## Background
A supplier of arc-welding robots sells cells for aluminium. The soft wire kinks when only a pusher at the robot's base drives it through the whole cable. The supplier needs a compact servo pull torch for its robots' wrists: air-cooled, with a 45 degree neck and a built-in shock sensor. The pusher stays and assists. The maker is a small machining shop that assembles by hand. It has no moulding or casting of its own, so every mould or die is bought outside.

## Goals
- Feed 1.0 and 1.2 mm aluminium wire at up to 18 m/min, with a pull of 50 N.
- Carry 250 A at 70% duty, and up to 25 L/min of argon from 0.5 bar.
- In a collision, signal before the side force on the nozzle's end passes 40 N, then yield at least 30 mm more sideways.
- Return by itself afterwards, with the tool point within 0.3 mm.
- Keep the welding potential off robot, servo and sensor switch.
- Release and open the rolls by hand, without tools. Change tip, nozzle and liner on the robot.

## Constraints
- Wrist: ISO 9409-1-40-4-M6.
- Size, closed: 470 mm long, 190 high, 220 wide. Mass: 4 kg at most.
- The power cable's socket clamps on a plug of 11 mm diameter, 27.5 mm long, with a groove for its bolt. The cable can pull back with 100 N.
- Contact tips are M6, 40 mm long. The gas hose has a 4 mm bore, the blow-out air hose is 6 mm.
- The robot offers one servo axis of 200 V and 50 W, and a 24 V stop input.
- Spatter, dust and arc heat surround the torch.
- 400 torches a year, at a cost to make of no more than 2,000 dollars.

The designer's answer:

## What the wire, the arc and a knock ask

The pull of 50 N at 18 m/min (0.3 m/s) is only 15 W, so the 50 W axis is ample. The current is worth 250 x √0.7 = 209 A of steady heating. The collision case sets the sensor: 40 N at the nozzle's end, about 250 mm ahead of it, is 10 N m.

Soft wire buckles wherever it is pushed without support. The rolls therefore sit just behind the sensor, and only about 393 mm of wire lies between them and the tip's end. The guides' noses stop 7 mm from the roll axes.

## Choices that set the layout

| Question | Chosen | Rejected, and why |
|---|---|---|
| Drive ratio | 10:1 planetary | Direct: 0.16 N m / 0.0112 m = 14 N, short of 50 N |
| Servo's place | Across the wire, in line with the driven roll | Along the wire: needs a right-angle gear |
| Insulation | Around the live feed head and behind the neck | At the wrist only: servo and switch would sit on live metal |
| Current past the sensor | Slack bypass cable | Through the sensor: a moving contact for 250 A |
| Collision joint | Sprung flange on three pins | Shear pin: a new part and a new set-up after each knock |
| Sensor housing | Milled | Die-cast: a die of, say, 30,000 dollars adds 75 dollars to each of the first year's torches, before machining |

The last row follows from the cost aim. Only the rubber boot, a bellows that can't be cut from stock, gets a mould.

## Driving and gripping soft wire

The servo gives 0.16 N m. Through 10:1 at 90% efficiency that is 1.44 N m, or 1.44 / 0.0112 = 129 N at the 22.4 mm roll. The wire runs in a groove whose floor is 21.8 mm across, so 300 rpm gives π x 0.0218 x 300 = 20.5 m/min.

A gear beside each roll drives the pressure roll too, which doubles the grip for the same squeeze. Both shafts carry the same roll and gear. The pressure roll floats a little along its shaft, so that its groove follows the wire.

The pressure arm pivots 23.5 mm ahead of the roll, and the spring pulls it down 46.5 mm behind the pivot. The spring's rate is about 11.6 N/mm. Pressed 5 mm it gives 58 N, which is 58 x 46.5 / 23.5 = 115 N on the wire. The knob's 3.5 turns either way span about 59 to 171 N. The knob lands on a shoulder at the top setting, so it can't crush the wire further.

The driven roll overhangs its bearings. At 171 N the near one carries 171 x 18.5 / 9 = 351 N, well inside a 698 bearing's catalogue ratings of about 0.9 kN static and 2.2 kN dynamic.

To open the head, the knob's bolt swings out 40 degrees and the arm lifts 45 degrees. A squeezed silicone ring on the pivot is to hold it there at any wrist angle, which is to be tested.

## Keeping the head live and the robot dead

The wire makes rolls, shafts and arm live. The feed frame is therefore laminate, and so are the motor plate, the pivot bushes, the arm's side plate and the coupling, whose closed web is 2.5 mm thick. Behind the neck, a laminate cup with a 3 mm wall separates the neck holder from the sensor. Screws that clamp laminate get 1 N m only.

The brass knob is live too, through its spring and bolt, and a hand takes hold of knob and arm to open the head. A closed laminate cap, 18 mm across, is therefore pressed over the knob. Its roof is hollow, since at full pressure the bolt's end stands 0.45 mm out of the brass. The arm is lifted by a laminate grip on its top: fingers pinch a rib 13 mm high, whose foot keeps them off the arm, and the grip's screw heads lie 9.5 mm down in 6 mm holes. The scale sleeve under the cap is acetal, and the pointer beside it laminate. The screw heads on the arm's side and the arm's edges beyond the grip stay bare and live, so the head is opened only with the welding source off. Whether the cell's lock ensures that, the buyer has yet to say.

Current enters at the inlet stub and runs through a copper strap, a 38 mm² cable, the neck holder and the neck. The strap is 18 x 4 mm. At its lower screw hole 14.6 x 4 = 58 mm² is left, so 3.6 A/mm². The cable carries 209 / 38 = 5.5 A/mm². The brass tip body is loaded more: its four gas holes leave 20 mm², so about 10 A/mm² over a length of 2 mm.

## A joint that lets go and comes back

A coil spring, pressed from 38 to 32 mm at about 68 N/mm, holds a flanged shaft with some 410 N. Three vees in the flange lie on three hardened pins, which fix position and roll angle without play. The flange face stands 0.2 mm off a hardened ring.

A small side load is held by the pins alone, up to about 410 N x 7 mm = 2.9 N m. Beyond that the flange comes to rest on its rim, at a radius of 15.3 mm, and tips at 410 x 0.0153 = 6.3 N m. That is 25 N on the nozzle, and an estimated 31 N with friction.

As it tips, the spring's guide retreats and its dog leaves a switch that is held closed. A broken lead therefore also stops the robot.

## Pieces and how they are made

| Pieces | Material | Process, and what it asks |
|---|---|---|
| Feed frame | Phenolic laminate | Milled; pocket corners of 3.2 mm and up; steel inserts for the mounting screws |
| Coupling, motor plate, spacer, bushes, insulator, knob cap | Phenolic laminate | Turned; slots and holes after |
| Arm grip, pointer | Phenolic laminate | Milled |
| Rolls, roll gears | 16MnCr5 | Turned, broached, teeth hobbed, hardened, ground |
| Drive, idler and sensor shafts | 42CrMo4 | Turned; key seats or vees milled |
| Arm, clamp block, bracket, cradle, sensor housing | Aluminium 6061-T6 | Milled; where block, bracket, cradle and housing meet, each pair of dowels fits one reamed hole and one slot |
| Terminal strap | Copper | Laser-cut, bent |
| Stub, neck holder, root, neck end, tip body | Brass C360 | Turned |
| Neck core | Copper | Tube, bent to 90 mm radius |
| Nozzle insulator | PPS-GF40 | Turned, threaded |
| Boot | CR rubber | Moulded |

Servo, reducer, bearings, switch, sockets, liners, seals and the ceramic gas orifice are bought.

## Leads, gas and air

Servo, encoder and switch leads end in a closed box over the reducer, with one socket each for the robot's cables. The bypass cable hangs slack, so the torch can tilt.

Gas enters a spacer behind the sensor and flows round the liner to the tip. The narrowest passage, a single 2.5 mm hole, sees 417 cm³/s / 4.9 mm² = 85 m/s at 25 L/min. A port at the neck's root takes the blow-out air.

## Building and servicing it

The sensor is stacked, set and bolted to the cradle. Spacer and bracket follow, then the feed head as a unit. The wire guides go in through the roll chamber, and the arm and latch close it. The neck is brazed, turned to its angle by a cone-point screw in a vee, then clamped. On the robot, the adapter is bolted to the wrist first and the cradle is clamped on its stub.

Tip and nozzle unscrew. With the tip off and its clamp screw backed off, the 4 mm liner draws out through the tip body. The guide liner comes out through the roll chamber, once cover, driven roll, gear and inlet guide are off and the guide screw is slack.

## Check against the brief

| Target | Verdict |
|---|---|
| 18 m/min | Met: 20.5 |
| 50 N pull | Drive met: 129 N. Grip to be tested: at full pressure it needs a friction of 50 / (2 x 171) = 0.15 |
| 250 A at 70% | Temperatures to be tested |
| 25 L/min at 0.5 bar | To be tested |
| Signal below 40 N | To be tested; estimate 31 N, and 4 N more where the front end's weight opposes the knock |
| 30 mm more yield | Met: 35 mm, with the switch set to open at 1.9 of the 10 degrees |
| Return within 0.3 mm | To be tested |
| Insulation | To be tested on every torch |
| Spatter, dust, arc heat | Not shown: the roll chamber isn't sealed. Creepage under aluminium dust and the heat at laminate and seals must be worked out, then tested |
| Opening by hand; service on the robot | Met: knob, bolt and arm need no tool; tip, nozzle and both liners come out with the torch mounted |
| Wrist, cable plug, tips, hoses, servo axis, stop input | Met: four M6 on 40 mm, 25 mm spigot; 11 x 27.5 mm plug; M6 x 40 mm tips; 4 and 6 mm hose fittings; 200 V, 50 W servo; 30 V switch |
| 100 N cable pull | Met: about 210 N on two M3 screws, with prying; tightening alone loads each with about 1,700 N |
| 470 x 190 x 220 mm | Met: 421 x 176 x 197, with the knob at its lightest setting |
| 4 kg | Met by estimate: 3.0 to 3.2 kg; to be weighed |
| 2,000 dollars | Not costed; served by milled parts, one mould, shared rolls and gears, and a bought drive |

Trade-offs, some still open:

- Straight back, the sensor gives only 4 mm, so a head-on knock leaves the robot little distance to stop. The buyer must give its stopping distance, which isn't in yet.
- The 2.9 N m on the pins is an estimated three times the moment of the front end's weight. A softer spring would trip earlier but let the torch shake.
- Near the end of its tilt the sensor passes an estimated 45 N to the neck, close to where soft copper yields: 45 N x 150 mm bends the 14 x 8 mm tube to 28 MPa, 34 with twist, and annealed copper can yield at 33. This stays open; the tube must get stronger or the spring softer before release.
- The gears part when the arm opens and must find their mesh again; ample backlash helps.
- The boot folds at full tilt, and its life there is to be tested.
- The latch rides up the tail's slope against the spring as it closes; the hand force for that is to be tested.

design.py (build123d, millimetres) builds the pieces and their assembly, and ends with product, the parts list, where each made piece names the folder of its shop programs. Its other words: bodies: what moves as one, the first standing still; joins: how the copies of a body hold; joints: a tree, each at 0 in the pose drawn; after: joints that move first; holds_by: the pair that keeps a setting, or hand, or load; stops: copies that meet at the end of a range; couples: gears, screws, belts and cables; followers: pushed along until they touch; springs: their two ends; cables: drawn only; order: each copy with the way it comes from, and how far; show: about six seconds of the product at work; stands: false if it is held, hung or bolted down; mounted: what a wall, door or bench holds; comes_out: pulls right out; slings: cloth or cord fast to two bodies; bends: pressed aside as the other moves; part_of: the larger machine; in_place: wound, tied or threaded where it sits; carries: the load of its use; yearly: how many are made in a year; spec: the ratings, loads, sizes and flows of such a product; turn: leaves its place by turning; drives: what moves each axis; tools: tool points with their payload; unit: two parts of one bought reducer or screw. Part 1 of 4:

FILE: design.py
"""Compact servo pull torch for robotic MIG welding, air-cooled, with shock sensor and 45 degree neck."""
import math
from collections import namedtuple

from build123d import *


# x runs forward along the wire from the roll axes; y and z count from the wire.
WIRE_D = 1.2
BREAK, LEAD = 0.3, 0.5  # broken edge, lead-in chamfer
PRESS, SLIP, RUN, K5, PUSH = 0.02, 0.03, 0.05, 0.005, 0.01  # added to or taken off the shaft; K5 on the journals of ball bearings, PUSH where a ring slides by hand
PITCH = {2: 0.4, 3: 0.5, 4: 0.7, 5: 0.8, 6: 1, 8: 1.25}
CLEAR = {2: 2.4, 3: 3.4, 4: 4.5, 5: 5.5, 6: 6.6, 8: 9}
HEAD = {2: 3.8, 3: 5.5, 4: 7, 5: 8.5, 6: 10, 8: 13}
FINE, RUN_OUT = 1, 1.5  # pitch of the small fine threads; room between a thread and its shoulder
INSERT_D, INSERT_PITCH, INSERT_SINK = {3: 5, 4: 6}, {3: 0.5, 4: 0.75}, 0.3  # outer threads of the steel inserts in the laminate frame, which are 2 d long
CORD, GLAND_DEPTH, GLAND_W = 1.5, 1.2, 2  # O-ring cord and its groove
STRETCH = 0.975  # bores of boots and sleeves, against what they grip

# Rolls and gears
ROLL_PITCH = 23
FEED_Z, IDLER_Z = -ROLL_PITCH / 2, ROLL_PITCH / 2
ROLL_D, ROLL_W = 22.4, 7  # U groove for 1.0 and 1.2 aluminium wire
MODULE, TEETH, SHIFT, BACKLASH, PRESSURE_ANGLE = 1.5, 16, -0.3, 0.25, 25  # ample backlash lets the pressure roll ride on the wire and lift out
GEAR_D, GEAR_W = 25.4, 8
GEAR_Y = -ROLL_W / 2 - GEAR_W
GEAR_HUB_D, GEAR_RELIEF = 18, 0.5  # the teeth stand back from the hub and clear the roll on the other shaft
ROLL_FLOAT = 0.3  # the pressure roll slides on its key, so that its groove follows the wire
SHAFT_D = 8
KEY_W, KEY_L, KEY_Y, KEY_SEAT, KEY_TOP = 2, 12, -3.5, 2.8, 5  # DIN 6885 A 2x2x12
SPACER_D, SPACER_L, SPACER_BORE = 11, 3, 8.1
DRIVE_BEARING, IDLER_BEARING = (8, 19, 6), (5, 11, 5)  # 698 and 685
BEARING_Y = (ROLL_W / 2 + SPACER_L, ROLL_W / 2 + 2 * SPACER_L + DRIVE_BEARING[2])
JOURNAL_END = BEARING_Y[1] + DRIVE_BEARING[2]
WAVE_WASHER = (16.4, 18.8, 1)  # bore, diameter, fitted height; it presses both bearings against the lip
SHAFT_HEAD_D, SHAFT_HEAD_Y, TONGUE_W, TONGUE_L = 16, 25.5, 5, 4
CLIP_D, CLIP_T = 6, 0.7  # DIN 6799 6

# Feed frame
FRAME_REAR, FRAME_FRONT, FRAME_BOTTOM, FRAME_TOP = -31.5, 18, -34.5, 15.5
FRAME_NEAR, FRAME_FAR = -18, 44
HEEL_X, HEEL_Z, HEEL_R = -29.5, (-22, -26), 4
POST_X, POST_TOP, POST_STEP_Y = -16, 5.5, -4
FLOOR_Z, WALL_Y, WALL_TOP, LEDGE_Y = -27.5, 5, 2, 13
CORNER_R, DEEP_R = 3.2, 4.2  # inside corners of milled pockets
LIP_D = 16.6  # the lips touch the outer rings only
FRAME_ROWS = (8.5, -30)
FRAME_SCREWS, FRAME_DOWELS = [(y, z) for y in (19, 39) for z in FRAME_ROWS], [(29, z) for z in FRAME_ROWS]  # y, z
PLATE_PILOT_D, PLATE_PILOT_Y = 26, 23.5  # the motor plate's pilot in the frame
COVER_T, COVER_SCREW, COVER_EDGE = 2, (-22, -28), 2

# Servo and reducer, 40 mm frame
MOTOR_SQ, RATIO = 40, 10
REDUCER_Y, REDUCER_L, REDUCER_PILOT, REDUCER_PCD, REDUCER_SEAT_Y = 59, 48, 26, 34, 15
OUTPUT_D, OUTPUT_END, OUTPUT_KEY_W, OUTPUT_KEY_TOP = 10, REDUCER_Y - 26, 3, 6.4
MOTOR_Y, MOTOR_L, ENCODER_L, MOTOR_PILOT, MOTOR_PCD, MOTOR_FLANGE, MOTOR_SHAFT_L = REDUCER_Y + REDUCER_L, 40, 17, 30, 46, 5, 25
COUPLING_D, COUPLING_Y, COUPLING_L, COUPLING_WEB = 22, 26, 23.5, 2.5
POWER_PLUG_Y, ENCODER_PLUG_Y, PLUG_H, PLUG_W = MOTOR_Y + 31, MOTOR_Y + 48, 15, 11
REDUCER_SCREWS = [(a * REDUCER_PCD / 8 ** 0.5, b * REDUCER_PCD / 8 ** 0.5) for a in (-1, 1) for b in (-1, 1)]
MOTOR_SCREWS = [(a * MOTOR_PCD / 8 ** 0.5, a * MOTOR_PCD / 8 ** 0.5) for a in (-1, 1)]

# Pressure arm
PIVOT_X, PIVOT_Z, ARM_OPEN = 23.5, 21.5, 45
ARM_NEAR, ARM_FAR, FORK_Y = -18, 12, (-13, 6)
ARM_REAR, ARM_TOP, ARM_BOTTOM, NOSE_R = -13, 30, 3, 6.5
BAR_Z, BAR_END = 25, 15  # the bar that joins the legs
TAIL_REAR, TAIL_FRONT, TAIL_Z, TAIL_FAR, TAIL_RAMP = -32, -14, (7.5, 15), -4.5, (4.5, 2.5)
TAIL_BEVEL = 1.5  # behind the pointer; it clears the collar of the inlet stub
PLATE_T, PLATE_TOP, PLATE_STEP, PLATE_NOSE_R, PLATE_SCREWS = 2.5, 27.5, (12.5, 12.5), 7, [(-7, 21.5), (9.5, 21.5)]
PLATE_Y = ARM_NEAR - PLATE_T
POINTER_T, POINTER_W, POINTER_TIP, POINTER_SHOULDER, POINTER_PITCH, POINTER_SCREW_Z = 1.5, 17, 25, 13.5, 10, 11
PIVOT_BUSH_D, PIVOT_BUSH_L, PIVOT_FLANGE_D, PIVOT_FLANGE_T, PIVOT_BORE = 8, 7, 10, 1.8, 5.1
FRICTION_CORD = 2.5  # a silicone ring on the pivot, squeezed to 2, holds the arm wherever it is let go
GRIP_X, GRIP_Y, GRIP_FOOT, GRIP_RIB, GRIP_H, GRIP_SEAT, GRIP_SCREWS = (-12, 15), (ARM_NEAR, 5), 3, 5.5, 16, 3.5, [(0, -11), (0, -2)]  # it passes beside the hood when the arm is open

# Swing bolt and pressure knob
LATCH_X, LATCH_Y, LATCH_Z, LATCH_SWING = -23, -11.5, -17, 40
BOLT_D, BOLT_HEEL, BOLT_SHOULDER, BOLT_THREAD, BOLT_TOP, LATCH_SLOT = 6, 3.5, 13.7, 4, 43, 6.4  # the cup can follow the tail 1.3 down, for thin wire and the play of the joints, and still meets its ramp
LATCH_WELL_X, LATCH_WELL_Z = (LATCH_X - LATCH_SLOT / 2, -18), -22
KNOB_D, KNOB_Z, KNOB_H, KNOB_SPIGOT, KNOB_BORE, KNOB_TURNS = 15, 30, 15, (12.4, 5), 10.6, 3.5
KNOB_CAP_D, KNOB_CAP_ROOF, KNOB_CAP_ROOM = 18, 3, 1  # the room in the roof takes the bolt's end at full pressure
SCALE_D, SCALE_TICKS = 14, [POINTER_TIP + 1.2 * k for k in (-1, 0, 1)]
KNOB_TRAVEL = KNOB_TURNS * PITCH[BOLT_THREAD]
SCALE_Z = TAIL_Z[1] + KNOB_TRAVEL + 0.8  # at full pressure the sleeve still swings clear over the tail
CUP_D, CUP_T, CUP_STEM, CUP_BORE, CUP_BEVEL = 12, 2, (6.6, 7), 5.1, 1
PRESSURE_SPRING = dict(wire=1.5, outer=10, active_coils=7, free_length=24, fitted_length=19)
SPRING_Z = TAIL_Z[1] + CUP_T
BOLT_STOP = SPRING_Z + PRESSURE_SPRING["fitted_length"] - KNOB_TRAVEL  # the knob comes down on this shoulder

# Wire inlet, guides and terminal strap
STUB_X, STUB_D, STUB_L, STUB_GROOVE, COLLAR_AF, COLLAR_D, COLLAR_L = -32, 11, 27.5, (5.5, 7.5, 9.6), 15, 20, 7
STUB_PILOT_D, STUB_PILOT_L, STUB_BORE = 9, 14, 5  # the conduit's liner runs through the bore up to the inlet guide
GUIDE_NOSE_X, GUIDE_NOSE_D, GUIDE_NOSE_L, GUIDE_BODY_D, GUIDE_BORE = 7, 3, 5, 8, 2
INLET_THREAD, INLET_THREAD_L, INLET_AF, INLET_FLATS = 6, 8, 7, 2.5
OUTLET_BORE, OUTLET_GROOVE = 1.5, (4, 7)  # the close bore keeps the gas from blowing back along the wire; width and diameter of the guide screw's groove
GUIDE_LINER_X, GUIDE_LINER_SEAT_D = (18, 95.5), 3.9
TUBE_D, TUBE_BORE, TUBE_X = 6, 4.2, (41, 83)  # the tube keeps the guide liner from buckling
STRAP_T, STRAP_R, STRAP_KNEE, STRAP_SLANT, STRAP_FOOT_Z, STRAP_END = 4, 4, -27.5, 28, -59, 7
STRAP_Y, STRAP_NOTCH, STRAP_SCREWS = (-6.5, 11.5), (-3, POST_TOP), [(6, 11.5), (6, -16)]
STRAP_RELIEF = (-23.7, -23)  # x, z of the room for the strap's knee
STRAP_SLEEVE_FROM, STRAP_SLEEVE_TURN = 9.5, 40  # from below the knee, and so many degrees round the heel
TERMINAL_X, TERMINAL_Y = -1.5, sum(STRAP_Y) / 2
STRAP_HEEL_X = STUB_X + STRAP_T / 2 + (STRAP_KNEE - STRAP_FOOT_Z) * math.tan(math.radians(STRAP_SLANT))

# Clamp block, bracket and cradle
BLOCK_FRONT, BLOCK_NEAR, BLOCK_TOP, BLOCK_BOTTOM, BLOCK_BEVEL, BLOCK_STEP_Z = 30, -20, 11.5, -30, 4, 1
EAR_X, EAR_Y, EAR_Z, EAR_R, LOWER_EAR_Y, HOOD_Y = 21, (14, 52), (-47, 43), 4, 11, 6
LUG_Y, LUG_TOP = (-11, 4), 27.5
HOOD_Z = PIVOT_Z + (ARM_TOP - PIVOT_Z) / math.cos(math.radians(ARM_OPEN)) + (PIVOT_X - EAR_X) * math.tan(math.radians(ARM_OPEN))
CLAMP_D, CLAMP_SLIT, CLAMP_SCREW, CLAMP_SEAT_Y = 14, 1.5, (24, -18), -13
BRACKET_FRONT, BRACKET_NEAR, BOLT_SPAN = 40, 21, 76
BRACKET_ROWS = [sum(EAR_Z) / 2 + side * BOLT_SPAN / 2 for side in (-1, 1)]
BRACKET_SCREWS = [(y, z) for y in (28, 45) for z in BRACKET_ROWS]
BRACKET_DOWELS = [(36.5, z) for z in BRACKET_ROWS]
LOWER_DOWEL, UPPER_DOWEL = BRACKET_DOWELS
DOWEL_SLOT_W, DOWEL_SLOT_PLAY = 4.04, 0.5  # the upper dowel places the clamp block; the lower one clocks it in a slot, with this play each way along their line
CRADLE_FRONT, SHELF_Z, CHEEK_Y, CHEEK_TOP, CHEEK_SLOPE = 100, (-28, -21), (32, 48), 24, ((45, 18), (54, 24))
CRADLE_SCREWS, CRADLE_DOWELS = [(43, 12), (43, -22)], [(26, sum(SHELF_Z) / 2), (43, -12)]
DOWEL_DEPTH = 6.5  # cradle and sensor housing each take their first dowel in a reamed hole and their second in a slot

# Wrist adapter: the tool's side of ISO 9409-1-40-4-M6. It is bolted to the wrist first, and the cradle is clamped on its stub; a wrist of 100 across has room
WRIST_X, WRIST_Z, WRIST_Y, WRIST_D, WRIST_PCD, WRIST_SPIGOT, WRIST_DOWEL = 72, -1, 66, 54, 40, (25, 4), (6, 28)
WRIST_STUB_D, WRIST_BORE, WRIST_SEAT_Y, WRIST_CLAMP_X, WRIST_CLAMP_SEAT_Z = 25, 14, 58, 92, 10

# Junction box over the reducer, closed by the socket plate
JUNCTION_REAR, JUNCTION_Y, JUNCTION_H, JUNCTION_WALL, JUNCTION_ENDS, JUNCTION_FLOOR = -16, (46, 112), 21, 2, 7, 4
JUNCTION_LUG_T, JUNCTION_LUG_Y, JUNCTION_LUG_Z, JUNCTION_SCREWS = 6, 28, 16, [(33, 23), (41.5, 23)]
SOCKET_PLATE_T, SOCKET_Z, SOCKET_BACK, SENSOR_SOCKET_Y, ENCODER_SOCKET_Y, POWER_SOCKET_Y, EARTH_Y = 3, 20, 10, 60, 76, 95, 71
SOCKET_SCREWS_Y = (JUNCTION_Y[0] + JUNCTION_ENDS / 2, JUNCTION_Y[1] - JUNCTION_ENDS / 2)
POWER_LEAD_X, ENCODER_LEAD_X, SERVO_LEAD_D, CORES_D = -1, 13, 4.5, 2
CABLE_GLAND_THREAD, CABLE_GLAND_AF, CABLE_GLAND_L = (8, 8), 11, 12

# Guide holder, spacer and gas inlet
HOLDER_AF, HOLDER_CORNERS, SPIGOT_L, GUIDE_SCREW_X = 26, 34, 11, 34
GUIDE_HOLDER_X = BLOCK_FRONT + 0.3  # slid against the spacer, then clamped
SPACER_X, DARK_SPACER_D, ADAPTER_X, ADAPTER_D = 38, 39, 46, 38
GAS_X, GAS_SEAT_Y, GAS_BORE, GAS_WAY_W, GAS_THREAD, GAS_THREAD_L = 42, 19, 3, 8, 5, 10
NIPPLE_D, NIPPLE_L, BARB_Y, BARB_D, BARB_L, BARB_LEAN, BARB_BORE = 7, 11, 4.5, 5, 14, 15, 2.8  # for a hose of 4 bore, which comes from above
GAS_SPIGOT_D, GAS_SPIGOT_BORE, GAS_PASS_D, GAS_PASS_Y, GAS_DUCT = 16, 16.2, 2.5, 5.5, 7

# Shock sensor
BOX_X, BOX_Z, BOX_HALF, BODY_X, BODY_HALF, FOOT_Z = (51, 95), (11.5, 28.5), 29, (53, 93), 27, -21
TONGUE_X, TONGUE_Z, TONGUE_R, DIMPLE = (60.5, 85.5), -16.5, 3, (55.5, 14.5)
NOSE_D, NOSE_X, CUFF_D, NOSE_END = 53, 100.5, 42, 108
NOSE_BEVEL, SIDE_BEVEL = 2.5, 1
BROW_HALF = NOSE_D / 2 * math.sqrt(2) - BOX_Z[1]  # the nose rises at 45 degrees to the lid, whose beak slopes down to it
LID_T, LID_PAD, LID_PAD_X, LID_SCREWS = 3, 2, (68, 96), [(73, -22), (73, 22)]
BEAK_X, BEAK_SLOPE = NOSE_X - NOSE_BEVEL, 4.5
FOOT_BOLTS = [(x, y) for x in (58, 88) for y in (-22, 22)]
FOOT_SEAT_Z, FOOT_DOWELS = 16, [(66, -22), (80, 22)]
SENSOR_BORE, ADAPTER_THREAD, ADAPTER_PITCH, ADAPTER_SEAL_D, ADAPTER_WEB, ADAPTER_THREAD_L, SPRING_BORE = 32, 34, 1.5, 34.4, 3, 7, 26.6
SEAL_LEAD_L, SEAL_LEAD_ANGLE, SEAL_LEAD_R = 1.2, 20, 0.2  # lead-ins for the O-rings, with rounded edges, ISO 3601-2; the length is the adapter's
ADAPTER_SEAL_X = BODY_X[0] + SEAL_LEAD_L
ADAPTER_THREAD_X = ADAPTER_SEAL_X + GLAND_W
ADAPTER_END = ADAPTER_THREAD_X + ADAPTER_THREAD_L
SEAT_X, SEAT_D, SEAT_T, SEAT_BORE, STOP_BORE = 100, 31, 4, 22, 21  # the stem meets the housing's bore at the end of the tilt
FLANGE_D, FLANGE_T, DOME_X, DOME_R, STEM_D, STEM_FILLET, PLUG_D, PLUG_END = 30.6, 5.9, 97, 10, 16, 1, 14, 138
# At rest three vees of the flange lie on three pins, without play, and its face is SEAT_GAP off the seat ring. Knocked, it tips on its rim on that ring
SEAT_GAP, PIN_D, PIN_L, PIN_TIP_R, PIN_MOUTH_R, PIN_ANGLES = 0.2, 3, 10, 12.5, 30, (105, 225, 345)
VEE_ANGLE, VEE_ROOT_R, VEE_FLOOR_R = 60, 1.3, 11.5
LINER_SEAT_D, LINER_SEAT_L, LINER_SEAT_AF, LINER_SEAT_WEB = 8, 10, 6.2, 3
RETREAT, TILT, ROLL, TRIP = 4, 10, 5, 1.9  # at TRIP degrees the switch has opened, and the nozzle can yield 35 mm more
GUIDE_X, GUIDE_END, GUIDE_SEAL_X, GUIDE_DUCT, DOME_SEAL, DOME_SEAL_X = ADAPTER_END + RETREAT, 91.2, 72.5, 9, (15, 2), 89.4
SENSOR_SPRING = dict(wire=4, outer=26, active_coils=3.5, free_length=38, fitted_length=32)
SPRING_X = ADAPTER_X + ADAPTER_WEB
DOG_X, DOG_D, DOG_SEAT_Z, DOG_TOP = 83.5, 4, 15.5, 27
POCKET_X, POCKET_HALF, POCKET_Z = (55, 93.5), 14, 21
SWITCH_X, SWITCH_SIZE, SWITCH_SCREWS, PLUNGER_TRAVEL = 86, (6.5, 12.8, 5.8), [(90.8, -3.25), (90.8, 3.25)], 0.7  # it is set to open after 0.3 of this travel
CARRIER_X, CARRIER_HALF, CARRIER_T, CARRIER_SCREWS, CARRIER_SET = (76, 92.5), 13.5, 2.5, [(80, -10), (80, 10)], 0.8  # the switch can be set 0.8 each way
CARRIER_Z = POCKET_Z - CARRIER_T
LEAD_Y, LEAD_Z, LEAD_D, LEAD_R, GROMMET_D, SWITCH_PLUG_X = 9, 24, 2.8, 9, 5, (62, 73)
BAND_D, BAND_BORE, BAND_W, BOOT_SEAT_D = 50, 46.2, 7, 28

# Neck holder
NECK_HOLDER_X, STEP_X, STEP_D, BARREL_X, BARREL_D, CONE_X, ROOT_X, FACE_D = 123, 128, 31, 135.5, 35, 179, 184.5, 21
PAD_Y, PAD_END, LUG_X = 15, 160.5, 149
DUCT_D, DUCT_Y = 6.5, 1.2  # off centre, so that its near wall backs the liner under the clamp screw
ROOT_D, SOCKET_END, SLIT_X, SLIT_W, CROSS_SLIT_Z, CROSS_SLIT_SLOPE = 16, 160, 170, 1, 0.5, 22
NECK_SCREW_X, NECK_SCREW_Z, NECK_SCREW_SEAT, NECK_NOTCH_W, KEY_SCREW_X, KEYWAY_DEPTH, KEYWAY_L, KEY_TIP_D = 175.5, 12, -4, 7.4, 171.5, 1.4, 3, 0.6
PLUG_SCREW_X, PLUG_FLAT, SENSE_X, LINER_SCREW_X, LINER_SCREW_SEAL = 131.5, 6.2, 146.5, 156, (3, 1)
# A laminate cup between holder and sensor shaft keeps the welding potential off the sensor and the mount
ISOLATOR_D, ISOLATOR_FLANGE_D, ISOLATOR_FLANGE_T, ISOLATOR_WEB, ISOLATOR_PLAY, SLUG_D, SLUG_L = 20, 23, 2, 3, 0.3, 4.9, 4.3
ISOLATOR_X, ISOLATOR_END = NECK_HOLDER_X - ISOLATOR_FLANGE_T, PLUG_END + ISOLATOR_PLAY + ISOLATOR_WEB

# Neck; s runs along the nozzle from the brass band
BEND_X, BEND_R, BEND_ANGLE, NECK_STRAIGHT = 191.5, 90, 45, 46
JACKET_D, JACKET_X, JACKET_BEAD, FRONT_D = 17, 199, (18.5, 2), 19
CORE_D, CORE_WALL, CORE_X, CORE_END_S, BRAZE_GAP = 14, 3, 186.5, -3, 0.1
AIR_X, AIR_SEAT_Y, ELBOW_Y, ELBOW_THREAD_L = 192.5, -8.5, -24, 4
FERRULE_D, FERRULE_L, BODY_THREAD = 16, 10, 12  # under the jacket
BODY_S, HEX_AF, WASHER_S, WASHER_T, CORE_FLANGE_T, NOZZLE_S, NOZZLE_L = 10, 17, 21, 0.8, 1, 41, 45
INSULATOR_THREAD, INSULATOR_D, INSULATOR_END_S, SLEEVE_BORE, SLEEVE_END_S = 10, 16, 35, 12.5, 48
NOZZLE_THREAD, NOZZLE_BORE, ORIFICE_FLANGE, STEM_OD, GAS_HOLES_S = 16, 14, 3, 8.7, 40
TIP_S, TIP_L, TIP_THREAD_L, TIP_D, TIP_AF, TIP_BORE = 54, 31, 9, 8, 7, 1.4  # M6 x 40 tip
LINER_D, LINER_BORE, SPIRAL_X, STICK_OUT = 4, 2, 185, 15  # the PTFE ends at the cool root of the neck
INSULATOR_S = WASHER_S + WASHER_T
SLEEVE_S = INSULATOR_S + CORE_FLANGE_T
NOZZLE_WAY = Vector(math.cos(math.radians(BEND_ANGLE)), 0, -math.sin(math.radians(BEND_ANGLE)))
BAND_AT = Vector(BEND_X - BEND_R * NOZZLE_WAY.Z, 0, -BEND_R * (1 - NOZZLE_WAY.X)) + NOZZLE_WAY * NECK_STRAIGHT
WIRE_HEIGHT = -(BAND_AT + NOZZLE_WAY * (NOZZLE_S + NOZZLE_L)).Z + (FRONT_D / 2 - 1.3) * NOZZLE_WAY.X  # the nozzle's rim is the lowest point

# Bypass cable, 38 mm2, with JIS C 2805 R38-8 lugs
CABLE_D, LUG_BARREL_D, LUG_BARREL_L, LUG_T, LUG_W, FRONT_LUG_Y = 9.4, 13.3, 14, 1.8, 22, -23
TERMINAL_Z = STRAP_FOOT_Z - STRAP_T / 2
REAR_BARREL, REAR_SLOPE, REAR_SLEEVE = Vector(14, TERMINAL_Y, -67.5), 14, (14.2, 23)
FRONT_SLOPE, FRONT_BARREL_FROM, FRONT_SLEEVE = 45, 20, (17, 23)
REAR_WAY = Vector(math.cos(math.radians(REAR_SLOPE)), 0, -math.sin(math.radians(REAR_SLOPE)))
FRONT_WAY = Vector(-math.cos(math.radians(FRONT_SLOPE)), 0, -math.sin(math.radians(FRONT_SLOPE)))
FRONT_BARREL = Vector(LUG_X, FRONT_LUG_Y, 0) + FRONT_WAY * FRONT_BARREL_FROM
CABLE_RUN = [(42, 2, -73.2, 13.5), (49, 1, -72.5, 14.5), (60, -2, -69.5, 15.5), (70, -6, -64, 15), (81, -11, -57, 17), (92, -16, -49.5, 18), (103, -20, -42.5, 20), (111, -22, -37, 21.5), (115.5, -22.8, -33.3, 20)]  # x, y, z, sleeve

Holes = namedtuple("Holes", "kind points way d depth through pitch")
WAYS = {"+X": (1, 0, 0), "-X": (-1, 0, 0), "+Y": (0, 1, 0), "-Y": (0, -1, 0), "+Z": (0, 0, 1), "-Z": (0, 0, -1)}


def holes(kind, way, at, spots, d, to, through=False, pitch=None):
    """Holes that go along way from the coordinate at to the coordinate to; spots give their other two coordinates."""
    axis = "XYZ".index(way[1])
    points = [(*spot[:axis], at, *spot[axis:]) for spot in spots]
    return Holes(kind, points, WAYS[way], d, abs(to - at), through, pitch or (PITCH[d] if kind == "tap" else None))


def insert_holes(way, at, spots, d, to):
    """Holes tapped for the threaded inserts of screws of size d."""
    return holes("tap", way, at, spots, INSERT_D[d], to, pitch=INSERT_PITCH[d])


def core_depth(h):
    """How deep the drill goes ahead of a tap or reamer."""
    return h.depth + (0 if h.through else 1.5 * h.pitch if h.kind == "tap" else 0.6 if h.kind == "ream" else 0)


def core_d(h):
    """The drill ahead of a tap or reamer."""
    return math.ceil((h.d - h.pitch) * 10 - 1e-6) / 10 if h.kind == "tap" else round(h.d - 0.2, 1) if h.kind == "ream" else h.d


def drill(*hole_sets):
    """Cuts holes into the part being built; reamed and bored ones get a lead-in, but for a seat at the bottom of a bore."""
    down = (Align.CENTER, Align.CENTER, Align.MAX)
    for h in hole_sets:
        with Locations(*[Plane(point, z_dir=-Vector(h.way)) for point in h.points]):
            Cylinder(h.d / 2, h.depth, align=down, mode=Mode.SUBTRACT)
            if core_depth(h) > h.depth:
                Cylinder(core_d(h) / 2, core_depth(h), align=down, mode=Mode.SUBTRACT)
            if h.kind in ("ream", "bore"):
                Cone(h.d / 2, h.d / 2 + BREAK, BREAK, align=down, mode=Mode.SUBTRACT)


def slot_ends(first, second):
    """The centres of the ends of the second dowel's slot, which lies along the line of the two dowels."""
    play = [(b - a) * DOWEL_SLOT_PLAY / math.dist(first, second) for a, b in zip(first, second)]
    return [(second[0] + side * play[0], second[1] + side * play[1]) for side in (-1, 1)]


def half_section(axis, *corners):
    """The sketch of a turned piece from corners (station, diameter) or (station, diameter, chamfer)."""
    spots, points = [Vector(c[0], c[1] / 2) for c in corners], []
    for k, corner in enumerate(corners):
        beside = (spots[k - 1], spots[(k + 1) % len(spots)])
        points += [spots[k] + (other - spots[k]).normalized() * corner[2] for other in beside] if len(corner) > 2 else [spots[k]]
    return {"X": Plane.XY, "Y": Plane.YZ, "Z": Plane.ZX}[axis] * Face(Wire.make_polygon(points))


def outline(axis, at, *corners):
    """A sketch square to an axis from corners in the other two coordinates, each with its radius if it has one."""
    k = "XYZ".index(axis)
    spots = [Vector(*c[:k], at, *c[k:2]) for c in corners]
    face = Face(Wire.make_polygon(spots))
    for spot, corner in zip(spots, corners):
        if len(corner) > 2:
            face = face.fillet_2d(corner[2], [face.vertices().sort_by_distance(spot)[0]])
    return face


def rectangle(axis, at, first, second, radius=None):
    """A rectangular sketch square to an axis, from the limits of the other two coordinates."""
    return outline(axis, at, *[(first[a], second[b], radius) if radius else (first[a], second[b]) for a, b in ((0, 0), (1, 0), (1, 1), (0, 1))])


def gland(station, d):
    """The corners of an O-ring groove in a diameter."""
    root = d - 2 * GLAND_DEPTH
    return (station, d), (station, root), (station + GLAND_W, root), (station + GLAND_W, d)


X, Y, Z = Vector(1, 0, 0), Vector(0, 1, 0), Vector(0, 0, 1)
OUT = 60  # a cut this long leaves any piece

# ---------------------------------------------------------------- feed head

FRAME_HOLES = dict(
    reducer_heads=holes("flat", "+Y", FRAME_NEAR, [(x, FEED_Z + z) for x, z in REDUCER_SCREWS], 7.5, REDUCER_SEAT_Y),
    latch_clear=holes("drill", "+Y", FRAME_NEAR, [(LATCH_X, LATCH_Z)], 3.1, LATCH_Y),
    latch=holes("tap", "+Y", LATCH_Y, [(LATCH_X, LATCH_Z)], 3, -1),
    cover=holes("tap", "+Y", FRAME_NEAR, [COVER_SCREW], 4, -7.5),
    reducer=holes("drill", "-Y", FRAME_FAR, [(x, FEED_Z + z) for x, z in REDUCER_SCREWS], CLEAR[4], REDUCER_SEAT_Y, True),
    pilot=holes("bore", "-Y", FRAME_FAR, [(0, FEED_Z)], PLATE_PILOT_D, PLATE_PILOT_Y - 0.5),
    bearings=holes("bore", "-Y", PLATE_PILOT_Y - 0.5, [(0, FEED_Z)], DRIVE_BEARING[1] + PUSH, BEARING_Y[0]),
    lip=holes("mill", "-Y", BEARING_Y[0], [(0, FEED_Z)], LIP_D, WALL_Y, True),
    stub=holes("ream", "+X", STUB_X + STRAP_T, [(0, 0)], STUB_PILOT_D, POST_X, True),
    strap=insert_holes("+X", STUB_X + STRAP_T, STRAP_SCREWS, 3, -21),
    block=insert_holes("-X", FRAME_FRONT, FRAME_SCREWS, 4, 8),
    dowels=holes("ream", "-X", FRAME_FRONT, FRAME_DOWELS, 3, 13.5))
LATCH_WAY = Z.rotate(Axis.Y, -LATCH_SWING)
LATCH_SEAT = Vector(LATCH_X + LATCH_SLOT / 2, LATCH_Y, LATCH_Z) - X.rotate(Axis.Y, -LATCH_SWING) * BOLT_D / 2
HEEL = [(FRAME_REAR, HEEL_Z[0]), (HEEL_X, HEEL_Z[1], 2 * HEEL_R), (HEEL_X, FRAME_BOTTOM, HEEL_R)]


def make_feed_frame():
    with BuildPart() as part:
        extrude(outline("Y", FRAME_NEAR, (FRAME_REAR, FRAME_TOP), *HEEL, (FRAME_FRONT, FRAME_BOTTOM), (FRAME_FRONT, FRAME_TOP)), FRAME_FAR - FRAME_NEAR, Y)
        # roll chamber, and the room for the arm's far leg
        extrude(rectangle("Y", WALL_Y, (POST_X, OUT), (FLOOR_Z, OUT), DEEP_R), OUT, -Y, mode=Mode.SUBTRACT)
        extrude(rectangle("Y", LEDGE_Y, (POST_X, OUT), (WALL_TOP, OUT), DEEP_R), OUT, -Y, mode=Mode.SUBTRACT)
        extrude(rectangle("Y", POST_STEP_Y, (-OUT, 0), (POST_TOP, OUT)), OUT, -Y, mode=Mode.SUBTRACT)
        # well of the swing bolt, and the slanted seat that it lies in when it is swung out
        with BuildSketch(Plane.XY.offset(LATCH_WELL_Z)):
            with Locations((sum(LATCH_WELL_X) / 2, LATCH_Y)):
                SlotOverall(LATCH_WELL_X[1] - LATCH_WELL_X[0], LATCH_SLOT)
        extrude(amount=OUT, mode=Mode.SUBTRACT)
        with BuildSketch(Plane(LATCH_SEAT)):
            with Locations((OUT / 2 - LATCH_SLOT / 2, 0)):
                SlotOverall(OUT, LATCH_SLOT)
        seat = extrude(amount=OUT, dir=LATCH_WAY, mode=Mode.PRIVATE)
        add(split(seat, Plane.YZ.offset(LATCH_X), Keep.BOTTOM, mode=Mode.PRIVATE), mode=Mode.SUBTRACT)
        # channel for the strap
        channel = (STRAP_Y[0] - 0.2, STRAP_Y[1] + 0.2)
        extrude(rectangle("X", STUB_X + STRAP_T, channel, (-OUT, OUT)), OUT, -X, mode=Mode.SUBTRACT)
        extrude(rectangle("X", STRAP_RELIEF[0], (channel[0], channel[1]), (-OUT, STRAP_RELIEF[1]), CORNER_R), OUT, -X, mode=Mode.SUBTRACT)
        drill(*FRAME_HOLES.values())
    return part.part


COVER_HOLES = dict(
    screw=holes("drill", "+Y", FRAME_NEAR - COVER_T, [COVER_SCREW], CLEAR[4], FRAME_NEAR, True),
    key=holes("drill", "+Y", FRAME_NEAR - COVER_T, [(LATCH_X, LATCH_Z)], HEAD[3] + 0.2, FRAME_NEAR, True))


def make_cover():
    front = FRAME_FRONT - 0.2
    with BuildPart() as part:
        extrude(outline("Y", FRAME_NEAR, (FRAME_REAR, POST_TOP, 2), *HEEL, (front, FRAME_BOTTOM), (front, COVER_EDGE), (POST_X + 1, COVER_EDGE, CORNER_R), (POST_X - 2, POST_TOP, 2)), COVER_T, -Y)
        drill(*COVER_HOLES.values())
    return part.part


STUB_REAR, STUB_TAP = -COLLAR_L - STUB_L, STUB_PILOT_L - INLET_THREAD_L - RUN_OUT


def make_inlet_stub():
    # the plug of the coaxial power cable, whose slit socket is screwed tight on it, with its bolt in the groove; it is brazed into the strap, and its pilot carries the cable's weight into the frame
    groove_from, groove_to, groove_d, pilot = STUB_REAR + STUB_GROOVE[0], STUB_REAR + STUB_GROOVE[1], STUB_GROOVE[2], STUB_PILOT_D - RUN
    with BuildPart() as part:
        revolve(half_section("X", (STUB_REAR, STUB_BORE, 1), (STUB_REAR, STUB_D, 1), (groove_from, STUB_D), (groove_from, groove_d), (groove_to, groove_d), (groove_to, STUB_D),
                             (-COLLAR_L, STUB_D), (-COLLAR_L, COLLAR_D, BREAK), (0, COLLAR_D), (0, pilot), (STUB_PILOT_L, pilot, LEAD), (STUB_PILOT_L, INLET_THREAD),
                             (STUB_TAP, INLET_THREAD), (STUB_TAP, STUB_BORE)), Axis.X)
        with BuildSketch(Plane.YZ):
            Rectangle(COLLAR_AF, COLLAR_AF)
        extrude(amount=OUT, both=True, mode=Mode.INTERSECT)
    return part.part


INLET_GUIDE_X = STUB_X + STUB_PILOT_L
INLET_GUIDE_L = -GUIDE_NOSE_X - INLET_GUIDE_X


def make_inlet_guide():
    # screwed into the stub from the roll chamber
    relief = INLET_THREAD - 1.4
    with BuildPart() as part:
        revolve(half_section("X", (-INLET_THREAD_L, GUIDE_BORE, 0.8), (-INLET_THREAD_L, INLET_THREAD, 0.7), (-RUN_OUT, INLET_THREAD), (-RUN_OUT, relief), (0, relief), (0, GUIDE_BODY_D),
                             (INLET_GUIDE_L - GUIDE_NOSE_L, GUIDE_BODY_D), (INLET_GUIDE_L, GUIDE_NOSE_D), (INLET_GUIDE_L, GUIDE_BORE)), Axis.X)
        for side in (-1, 1):
            extrude(rectangle("Z", side * INLET_AF / 2, (INLET_FLATS, OUT), (-OUT, OUT)), OUT, Z * side, mode=Mode.SUBTRACT)
    return part.part


OUTLET_GUIDE_L = SPACER_X - GUIDE_NOSE_X


def make_outlet_guide():
    # it stops on the spacer; with the guide screw backed off it pulls out into the roll chamber, and the guide liner with it
    d, seat, (groove_w, groove_d) = GUIDE_BODY_D - RUN, GUIDE_LINER_X[0] - GUIDE_NOSE_X, OUTLET_GROOVE
    groove = GUIDE_SCREW_X - GUIDE_NOSE_X - groove_w / 2
    with BuildPart() as part:
        revolve(half_section("X", (0, OUTLET_BORE, LEAD), (0, GUIDE_NOSE_D), (GUIDE_NOSE_L, d), (groove, d), (groove, groove_d), (groove + groove_w, groove_d), (groove + groove_w, d),
                             (OUTLET_GUIDE_L, d, BREAK), (OUTLET_GUIDE_L, GUIDE_LINER_SEAT_D, BREAK), (seat, GUIDE_LINER_SEAT_D), (seat, OUTLET_BORE)), Axis.X)
    return part.part


def make_guide_tube():
    end = TUBE_X[1] - TUBE_X[0]
    with BuildPart() as part:
        revolve(half_section("X", (0, TUBE_BORE, BREAK), (0, TUBE_D, BREAK), (end, TUBE_D, BREAK), (end, TUBE_BORE)), Axis.X)
    return part.part


STRAP_PATH = [(STUB_X + STRAP_T / 2, FRAME_TOP), (STUB_X + STRAP_T / 2, STRAP_KNEE), (STRAP_HEEL_X, STRAP_FOOT_Z), (STRAP_END, STRAP_FOOT_Z)]
STRAP_HOLES = dict(
    stub=holes("drill", "+X", STUB_X, [(0, 0)], STUB_PILOT_D, STUB_X + STRAP_T, True),
    screws=holes("drill", "+X", STUB_X, STRAP_SCREWS, CLEAR[3], STUB_X + STRAP_T, True),
    terminal=holes("drill", "+Z", TERMINAL_Z, [(TERMINAL_X, TERMINAL_Y)], 8.4, TERMINAL_Z + STRAP_T, True))


def make_terminal_strap():
    with BuildPart() as part:
        with BuildLine(Plane.XZ) as path:
            FilletPolyline(*STRAP_PATH, radius=STRAP_R + STRAP_T / 2)
        sweep(rectangle("Z", FRAME_TOP, (STUB_X, STUB_X + STRAP_T), STRAP_Y), path.line)
        extrude(rectangle("X", STUB_X, (-OUT, STRAP_NOTCH[0]), (STRAP_NOTCH[1], OUT), 1), STRAP_T, X, mode=Mode.SUBTRACT)
        drill(*STRAP_HOLES.values())
    return part.part


def key_seat(y):
    """The sketch of a key seat in a shaft that lies along y."""
    with BuildSketch(Plane.XY.offset(KEY_SEAT)) as seat:
        with Locations((0, y)):
            SlotOverall(KEY_L, KEY_W, rotation=90)
    return seat.sketch


SHAFT_END = GEAR_Y + 0.2
ROLL_SCREW_HOLE = holes("tap", "+Y", SHAFT_END, [(0, 0)], 4, SHAFT_END + 10)


def make_drive_shaft():
    end = SHAFT_HEAD_Y + TONGUE_L
    with BuildPart() as part:
        revolve(half_section("Y", (SHAFT_END, 0), (SHAFT_END, SHAFT_D - SLIP, LEAD), (ROLL_W / 2 + 1, SHAFT_D - SLIP), (ROLL_W / 2 + 2, SHAFT_D + K5), (JOURNAL_END, SHAFT_D + K5), (JOURNAL_END, SPACER_D),
                             (JOURNAL_END + 1, SPACER_D), (JOURNAL_END + 1, SHAFT_HEAD_D, BREAK), (end, SHAFT_HEAD_D, LEAD), (end, 0)), Axis.Y)
        for side in (-1, 1):
            extrude(rectangle("Y", SHAFT_HEAD_Y, (side * (TONGUE_W - 0.1) / 2, side * OUT), (-OUT, OUT)), OUT, Y, mode=Mode.SUBTRACT)
        extrude(key_seat(KEY_Y), OUT, Z, mode=Mode.SUBTRACT)
        drill(ROLL_SCREW_HOLE)
    return part.part


CLIP_Y = ROLL_W / 2 + 0.05
IDLER_END = FORK_Y[1] + IDLER_BEARING[2]


def make_idler_shaft():
    # with side plate and clip off, it pushes out by hand together with the near bearing, and frees the pressure roll
    far = IDLER_BEARING[0] - PUSH
    journal, shoulder, collar, collar_end, d = IDLER_BEARING[0] + K5, 6.5, 10.5, GEAR_Y - ROLL_FLOAT, SHAFT_D - SLIP
    with BuildPart() as part:
        revolve(half_section("Y", (ARM_NEAR + 0.1, 0), (ARM_NEAR + 0.1, journal, BREAK), (FORK_Y[0], journal), (FORK_Y[0], shoulder), (FORK_Y[0] + 0.5, shoulder), (FORK_Y[0] + 0.5, collar),
                             (collar_end, collar), (collar_end, d), (CLIP_Y, d), (CLIP_Y, CLIP_D), (CLIP_Y + 0.8, CLIP_D), (CLIP_Y + 0.8, d), (FORK_Y[1] - 0.5, d, BREAK),
                             (FORK_Y[1] - 0.5, shoulder), (FORK_Y[1], shoulder), (FORK_Y[1], far), (IDLER_END - 0.1, far, BREAK), (IDLER_END - 0.1, 0)), Axis.Y)
        with Locations(Plane((0, ARM_NEAR + 0.1, 0), z_dir=Y)):
            Cone(1, 0, 1, align=(Align.CENTER, Align.CENTER, Align.MIN), mode=Mode.SUBTRACT)  # centre hole
        extrude(key_seat(KEY_Y), OUT, Z, mode=Mode.SUBTRACT)
    return part.part


def make_shaft_spacer():
    with BuildPart() as part:
        revolve(half_section("Z", (0, SPACER_BORE, BREAK), (0, SPACER_D, BREAK), (SPACER_L, SPACER_D, BREAK), (SPACER_L, SPACER_BORE, BREAK)), Axis.Z)
    return part.part


def make_feed_roll():
    with BuildPart() as part:
        revolve(half_section("Z", (0, SHAFT_D, LEAD), (0, ROLL_D, LEAD), (ROLL_W, ROLL_D, LEAD), (ROLL_W, SHAFT_D, LEAD)), Axis.Z)
        with Locations((0, 0, ROLL_W / 2)):
            Torus(ROLL_PITCH / 2, WIRE_D / 2, mode=Mode.SUBTRACT)
        extrude(rectangle("Z", 0, (0, KEY_TOP), (-KEY_W / 2, KEY_W / 2)), ROLL_W, Z, mode=Mode.SUBTRACT)
    return part.part


def tooth_half_angle(radius):
    """Half the angle that an involute tooth covers at a radius."""
    angle, pitch_r = math.radians(PRESSURE_ANGLE), MODULE * TEETH / 2
    there = math.acos(min(1, pitch_r * math.cos(angle) / radius))
    thickness = MODULE * (math.pi / 2 + 2 * SHIFT * math.tan(angle)) - BACKLASH
    return thickness / (2 * pitch_r) + math.tan(angle) - angle - math.tan(there) + there


def make_gear_blank():
    rim = GEAR_W - GEAR_RELIEF
    with BuildPart() as part:
        revolve(half_section("Z", (0, SHAFT_D, LEAD), (0, GEAR_D, BREAK), (rim, GEAR_D, BREAK), (rim, GEAR_HUB_D), (GEAR_W, GEAR_HUB_D), (GEAR_W, SHAFT_D, LEAD)), Axis.Z)
    return part.part


def make_roll_gear():
    root_r, base_r, step = MODULE * (TEETH / 2 - 1.25 + SHIFT), MODULE * TEETH / 2 * math.cos(math.radians(PRESSURE_ANGLE)), 2 * math.pi / TEETH
    radii = [base_r + (GEAR_D / 2 + 0.1 - base_r) * k / 5 for k in range(6)]
    flank = [(r * math.cos(step / 2 - tooth_half_angle(r)), r * math.sin(step / 2 - tooth_half_angle(r))) for r in radii]
    other = [(x, -y) for x, y in flank]
    with BuildPart() as part:
        add(make_gear_blank())
        with BuildSketch(mode=Mode.PRIVATE) as gap:
            with BuildLine():
                Spline(*flank)
                Polyline(flank[-1], (GEAR_D, 0), other[-1])
                Spline(*other)
                ThreePointArc(flank[0], (root_r, 0), other[0])
            make_face()
        with BuildSketch():
            with PolarLocations(0, TEETH, start_angle=180 / TEETH):
                add(gap.sketch)
        extrude(amount=GEAR_W, mode=Mode.SUBTRACT)
        extrude(rectangle("Z", 0, (0, KEY_TOP), (-KEY_W / 2, KEY_W / 2)), GEAR_W, Z, mode=Mode.SUBTRACT)
    return part.part


COUPLING_FLOOR = TONGUE_L + COUPLING_WEB
COUPLING_KEYWAY, COUPLING_KEYWAY_FLOOR = [(OUTPUT_D / 2 - 2, 0), (OUTPUT_KEY_TOP, 0)], COUPLING_FLOOR + 2


def make_coupling():
    # its closed web insulates the live drive shaft from the reducer
    with BuildPart() as part:
        revolve(half_section("Z", (0, 0), (0, COUPLING_D, LEAD), (COUPLING_L, COUPLING_D, LEAD), (COUPLING_L, OUTPUT_D, LEAD), (COUPLING_FLOOR, OUTPUT_D), (COUPLING_FLOOR, 0)), Axis.Z)
        with BuildSketch(Plane.XY.offset(COUPLING_KEYWAY_FLOOR)):
            SlotArc(Edge.make_line(*COUPLING_KEYWAY), OUTPUT_KEY_W + RUN)
        extrude(amount=OUT, mode=Mode.SUBTRACT)
        extrude(rectangle("Z", 0, (-OUT, OUT), (-TONGUE_W / 2, TONGUE_W / 2)), TONGUE_L, Z, mode=Mode.SUBTRACT)
    return part.part


MOTOR_PLATE_HOLES = holes("drill", "-Y", REDUCER_Y, REDUCER_SCREWS, CLEAR[4], FRAME_FAR, True)


def make_motor_plate():
    start, nose, pilot, room = JOURNAL_END + WAVE_WASHER[2], WAVE_WASHER[1], PLATE_PILOT_D - RUN, COUPLING_D + 1
    with BuildPart() as part:
        revolve(half_section("Y", (start, LIP_D), (start, nose), (PLATE_PILOT_Y, nose), (PLATE_PILOT_Y, pilot, LEAD), (FRAME_FAR, pilot), (FRAME_FAR, MOTOR_SQ + 1.5, LEAD),
                             (REDUCER_Y, MOTOR_SQ + 1.5, LEAD), (REDUCER_Y, REDUCER_PILOT, LEAD), (REDUCER_Y - 2.5, REDUCER_PILOT), (REDUCER_Y - 2.5, room), (SHAFT_HEAD_Y, room),
                             (SHAFT_HEAD_Y, LIP_D)), Axis.Y)
        drill(MOTOR_PLATE_HOLES)
    return part.part


# ---------------------------------------------------------------- pressure arm and latch

POINTER_SCREWS = [(LATCH_X + side * POINTER_PITCH / 2, POINTER_SCREW_Z) for side in (-1, 1)]

ARM_HOLES = dict(
    lip=holes("drill", "+Y", ARM_NEAR, [(0, IDLER_Z)], 9.5, ARM_FAR, True),
    bearings=holes("bore", "+Y", ARM_NEAR, [(0, IDLER_Z)], IDLER_BEARING[1] - PRESS / 2, IDLER_END),
    near_bearing=holes("bore", "+Y", ARM_NEAR, [(0, IDLER_Z)], IDLER_BEARING[1] + PUSH, FORK_Y[0], True),
    pivot=holes("ream", "+Y", ARM_NEAR, [(PIVOT_X, PIVOT_Z)], PIVOT_BUSH_D, ARM_FAR, True),
    plate=holes("tap", "+Y", ARM_NEAR, PLATE_SCREWS, 3, FORK_Y[0], True),
    pointer=holes("tap", "+Y", PLATE_Y, POINTER_SCREWS, 3, PLATE_Y + 5.8),
    grip=holes("tap", "-Z", ARM_TOP, GRIP_SCREWS, 3, BAR_Z, True))


def make_pressure_arm():
    nose, boss, knee = PIVOT_X + NOSE_R, IDLER_BEARING[1] / 2, PLATE_STEP[0] - 1.5
    with BuildPart() as part:
        extrude(outline("Y", PLATE_Y, (TAIL_REAR, TAIL_Z[0] + TAIL_BEVEL), (TAIL_REAR + TAIL_BEVEL, TAIL_Z[0]),
                        (-2 * boss, TAIL_Z[0], CORNER_R), (-boss, ARM_BOTTOM, 4), (boss, ARM_BOTTOM, 4), (knee, TAIL_Z[0], 4), (knee, PIVOT_Z - NOSE_R, CORNER_R),
                        (nose, PIVOT_Z - NOSE_R, NOSE_R), (nose, ARM_TOP - 4.5, 6), (PIVOT_X - 1.5, ARM_TOP), (ARM_REAR, ARM_TOP, 1), (ARM_REAR, TAIL_Z[1], 2.5),
                        (TAIL_REAR + TAIL_RAMP[0], TAIL_Z[1], 2), (TAIL_REAR, TAIL_Z[1] - TAIL_RAMP[1], 1)), ARM_FAR - PLATE_Y, Y)
        # seat of the side plate, and the step behind the tail
        extrude(rectangle("Y", ARM_NEAR, (TAIL_FRONT - 0.5, OUT), (-OUT, OUT)), OUT, -Y, mode=Mode.SUBTRACT)
        extrude(rectangle("Y", TAIL_FAR, (-OUT, ARM_REAR), (-OUT, OUT)), OUT, Y, mode=Mode.SUBTRACT)
        # fork round roll, gear and pivot lug
        extrude(outline("Z", BAR_Z, (TAIL_FRONT, FORK_Y[0], 3), (OUT, FORK_Y[0]), (OUT, FORK_Y[1]), (TAIL_FRONT, FORK_Y[1])), OUT, -Z, mode=Mode.SUBTRACT)
        extrude(rectangle("Z", ARM_TOP, (BAR_END, OUT), FORK_Y, CORNER_R), OUT, -Z, mode=Mode.SUBTRACT)
        # slot for the swing bolt
        with BuildSketch():
            with Locations((LATCH_X + BOLT_D / 2 - OUT / 2, LATCH_Y)):
                SlotOverall(OUT, LATCH_SLOT)
        extrude(amount=ARM_TOP, mode=Mode.SUBTRACT)
        drill(*ARM_HOLES.values())
    return part.part


PLATE_HOLES = dict(
    screws=holes("drill", "+Y", PLATE_Y, PLATE_SCREWS, CLEAR[3], ARM_NEAR, True),
    bearing=holes("drill", "+Y", PLATE_Y, [(0, IDLER_Z)], IDLER_BEARING[1] - 1, ARM_NEAR, True),
    pivot=holes("drill", "+Y", PLATE_Y, [(PIVOT_X, PIVOT_Z)], PIVOT_FLANGE_D + 0.2, ARM_NEAR, True))


def make_arm_plate():
    # keeps the near idler bearing in, and covers the side of the live arm
    nose = PIVOT_X + PLATE_NOSE_R
    with BuildPart() as part:
        extrude(outline("Y", ARM_NEAR, (TAIL_FRONT, PLATE_TOP + 0.5, 1), (TAIL_FRONT, ARM_BOTTOM + 2.5), (TAIL_FRONT + 2.5, ARM_BOTTOM), (PLATE_STEP[0], ARM_BOTTOM, 1.5), (*PLATE_STEP, 1.6),
                        (nose - 3.5, PLATE_STEP[1], 2), (nose, PLATE_STEP[1] + 4.5, 4), (nose, PLATE_TOP + 0.5, NOSE_R)), PLATE_T, -Y)
        drill(*PLATE_HOLES.values())
    return part.part


def make_pointer():
    half, foot, shoulder = POINTER_W / 2, TAIL_Z[0] - POINTER_SCREW_Z, POINTER_SHOULDER - POINTER_SCREW_Z
    with BuildPart() as part:
        extrude(outline("Z", 0, (-half, foot, 1.5), (half, foot, 1.5), (half, shoulder, 3), (0, POINTER_TIP + 0.5 - POINTER_SCREW_Z, 0.6), (-half, shoulder, 3)), POINTER_T, Z)
        with GridLocations(POINTER_PITCH, 1, 2, 1):
            Hole(CLEAR[3] / 2)
    return part.part


GRIP_HOLES = dict(
    screws=holes("drill", "-Z", ARM_TOP + GRIP_SEAT, GRIP_SCREWS, CLEAR[3], ARM_TOP, True),
    heads=holes("flat", "-Z", ARM_TOP + GRIP_H, GRIP_SCREWS, HEAD[3] + 0.5, ARM_TOP + GRIP_SEAT))


def make_arm_grip():
    # fingers pinch the rib, and the foot keeps them off the live arm
    (rear, front), foot, top = GRIP_X, ARM_TOP + GRIP_FOOT, ARM_TOP + GRIP_H
    with BuildPart() as part:
        extrude(outline("Y", GRIP_Y[0], (rear, ARM_TOP), (rear, foot, 1), (-GRIP_RIB, foot, 1.5), (-GRIP_RIB, top, 2), (GRIP_RIB, top, 2), (GRIP_RIB, foot, 1.5), (front, foot, 1),
                        (front, ARM_TOP)), GRIP_Y[1] - GRIP_Y[0], Y)
        drill(*GRIP_HOLES.values())
    return part.part


def make_pivot_bush():
    d, end = PIVOT_BUSH_D - RUN, PIVOT_FLANGE_T + PIVOT_BUSH_L
    with BuildPart() as part:
        revolve(half_section("Z", (0, PIVOT_BORE), (0, PIVOT_FLANGE_D, BREAK), (PIVOT_FLANGE_T, PIVOT_FLANGE_D), (PIVOT_FLANGE_T, d), (end, d, LEAD), (end, PIVOT_BORE, BREAK)), Axis.Z)
    return part.part


BOLT_EYE = holes("drill", "+Y", -BOLT_D / 2, [(0, 0)], 3.1, BOLT_D / 2, True)


def make_swing_bolt():
    shoulder, stop, top, relief = BOLT_SHOULDER - LATCH_Z, BOLT_STOP - LATCH_Z, BOLT_TOP - LATCH_Z, BOLT_THREAD - 1
    with BuildPart() as part:
        revolve(half_section("Z", (-BOLT_HEEL, 0), (-BOLT_HEEL, BOLT_D, LEAD), (shoulder, BOLT_D), (shoulder, 5), (stop, 5), (stop, relief), (stop + RUN_OUT, relief),
                             (stop + RUN_OUT, BOLT_THREAD), (top, BOLT_THREAD, 0.5), (top, 0)), Axis.Z)
        drill(BOLT_EYE)
    return part.part


def make_thrust_cup():
    stem_d, height = CUP_STEM
    with BuildPart() as part:
        revolve(half_section("Z", (0, CUP_BORE), (0, CUP_D, CUP_BEVEL), (CUP_T, CUP_D), (CUP_T, stem_d), (height, stem_d, BREAK), (height, CUP_BORE)), Axis.Z)
    return part.part


KNOB_SEAT = SPRING_Z + PRESSURE_SPRING["fitted_length"] - KNOB_Z


def make_pressure_knob():
    spigot_d, spigot_l = KNOB_SPIGOT[0] + 2 * PRESS, KNOB_SPIGOT[1]
    with BuildPart() as part:
        revolve(half_section("Z", (-spigot_l, KNOB_BORE), (-spigot_l, spigot_d, BREAK), (0, spigot_d), (0, KNOB_D, BREAK), (KNOB_H, KNOB_D, LEAD), (KNOB_H, BOLT_THREAD),
                             (KNOB_SEAT, BOLT_THREAD), (KNOB_SEAT, KNOB_BORE)), Axis.Z)
    return part.part


def make_knob_cap():
    # keeps fingers off the live knob and the bolt's end
    bore, top, room, room_d = KNOB_D - 2 * PRESS, KNOB_H + KNOB_CAP_ROOF, KNOB_H + KNOB_CAP_ROOM, BOLT_THREAD + 2
    with BuildPart() as part:
        revolve(half_section("Z", (0, bore, BREAK), (0, KNOB_CAP_D, BREAK), (top, KNOB_CAP_D, 1), (top, 0), (room, 0), (room, room_d), (KNOB_H, room_d), (KNOB_H, bore)), Axis.Z)
    return part.part


def make_scale_sleeve():
    height, tick_d = KNOB_Z - SCALE_Z, SCALE_D - 0.3
    ticks = [corner for z in SCALE_TICKS for corner in ((z - SCALE_Z - 0.25, SCALE_D), (z - SCALE_Z - 0.25, tick_d), (z - SCALE_Z + 0.25, tick_d), (z - SCALE_Z + 0.25, SCALE_D))]
    with BuildPart() as part:
        revolve(half_section("Z", (0, KNOB_SPIGOT[0]), (0, SCALE_D), *ticks, (height, SCALE_D), (height, KNOB_SPIGOT[0], BREAK)), Axis.Z)
    return part.part


def coil_spring(sizes):
    with BuildPart() as part:
        with BuildSketch():
            Circle(sizes["outer"] / 2)
            Circle(sizes["outer"] / 2 - sizes["wire"], mode=Mode.SUBTRACT)
        extrude(amount=sizes["fitted_length"])
    return part.part


def make_pressure_spring():
    return coil_spring(PRESSURE_SPRING)


# ---------------------------------------------------------------- mount

BLOCK_HOLES = dict(
    clamp=holes("bore", "-X", BLOCK_FRONT, [(0, 0)], CLAMP_D, FRAME_FRONT, True),
    frame=holes("drill", "-X", BLOCK_FRONT, FRAME_SCREWS, CLEAR[4], FRAME_FRONT, True),
    frame_heads=holes("flat", "-X", BLOCK_FRONT, FRAME_SCREWS, 7.5, BLOCK_FRONT - 4.5),
    bracket=holes("drill", "-X", BLOCK_FRONT, BRACKET_SCREWS, CLEAR[5], EAR_X, True),
    bracket_dowel=holes("ream", "-X", BLOCK_FRONT, [UPPER_DOWEL], 4, EAR_X, True),
    junction_box=holes("tap", "-X", BLOCK_FRONT, JUNCTION_SCREWS, 4, EAR_X, True),
    frame_dowels=holes("ream", "+X", FRAME_FRONT, FRAME_DOWELS, 3 - PRESS, FRAME_FRONT + 4),
    screw_head=holes("flat", "+Y", BLOCK_NEAR, [CLAMP_SCREW], 7.4, CLAMP_SEAT_Y),
    screw_clear=holes("drill", "+Y", CLAMP_SEAT_Y, [CLAMP_SCREW], CLEAR[4], -CLAMP_SLIT / 2),
    screw=holes("tap", "+Y", CLAMP_SLIT / 2, [CLAMP_SCREW], 4, 8.2),
    pivot=holes("tap", "+Y", LUG_Y[0], [(PIVOT_X, PIVOT_Z)], 5, LUG_Y[1], True))


def make_clamp_block():
    # the hood over the arm is its stop when it is open
    with BuildPart() as part:
        extrude(outline("X", FRAME_FRONT, (BLOCK_NEAR + 0.5, BLOCK_TOP), (BLOCK_NEAR + 0.5, BLOCK_STEP_Z + 1), (BLOCK_NEAR, BLOCK_STEP_Z), (BLOCK_NEAR, BLOCK_BOTTOM + BLOCK_BEVEL),
                        (BLOCK_NEAR + BLOCK_BEVEL, BLOCK_BOTTOM), (LOWER_EAR_Y, BLOCK_BOTTOM, CORNER_R), (LOWER_EAR_Y, EAR_Z[0], 2), (EAR_Y[1], EAR_Z[0], EAR_R), (EAR_Y[1], EAR_Z[1], EAR_R),
                        (HOOD_Y, EAR_Z[1], 2), (HOOD_Y, HOOD_Z), (EAR_Y[0], HOOD_Z, CORNER_R), (EAR_Y[0], BLOCK_TOP, CORNER_R), (LUG_Y[1], BLOCK_TOP, CORNER_R), (LUG_Y[1], LUG_TOP, 1),
                        (LUG_Y[0], LUG_TOP, 1), (LUG_Y[0], BLOCK_TOP, CORNER_R)), BLOCK_FRONT - FRAME_FRONT, X)
        # the ears are thinner than the seat of the frame
        extrude(outline("X", EAR_X, (-OUT, -OUT), (OUT, -OUT), (OUT, OUT), (HOOD_Y - 1, OUT), (HOOD_Y - 1, FRAME_TOP), (FRAME_FAR - 0.5, FRAME_TOP), (FRAME_FAR - 0.5, FRAME_BOTTOM),
                        (-OUT, FRAME_BOTTOM)), OUT, -X, mode=Mode.SUBTRACT)
        extrude(rectangle("X", FRAME_FRONT, (-CLAMP_SLIT / 2, CLAMP_SLIT / 2), (-OUT, 0)), OUT, X, mode=Mode.SUBTRACT)
        # slot for the lower dowel, with its lead-in
        with BuildSketch(Plane.YZ.offset(BLOCK_FRONT)):
            with Locations(LOWER_DOWEL):
                SlotCenterToCenter(2 * DOWEL_SLOT_PLAY, DOWEL_SLOT_W, rotation=90)
        extrude(amount=EAR_X - BLOCK_FRONT, mode=Mode.SUBTRACT)
        chamfer(part.edges(Select.LAST).group_by(Axis.X)[-1], BREAK)
        drill(*BLOCK_HOLES.values())
    return part.part
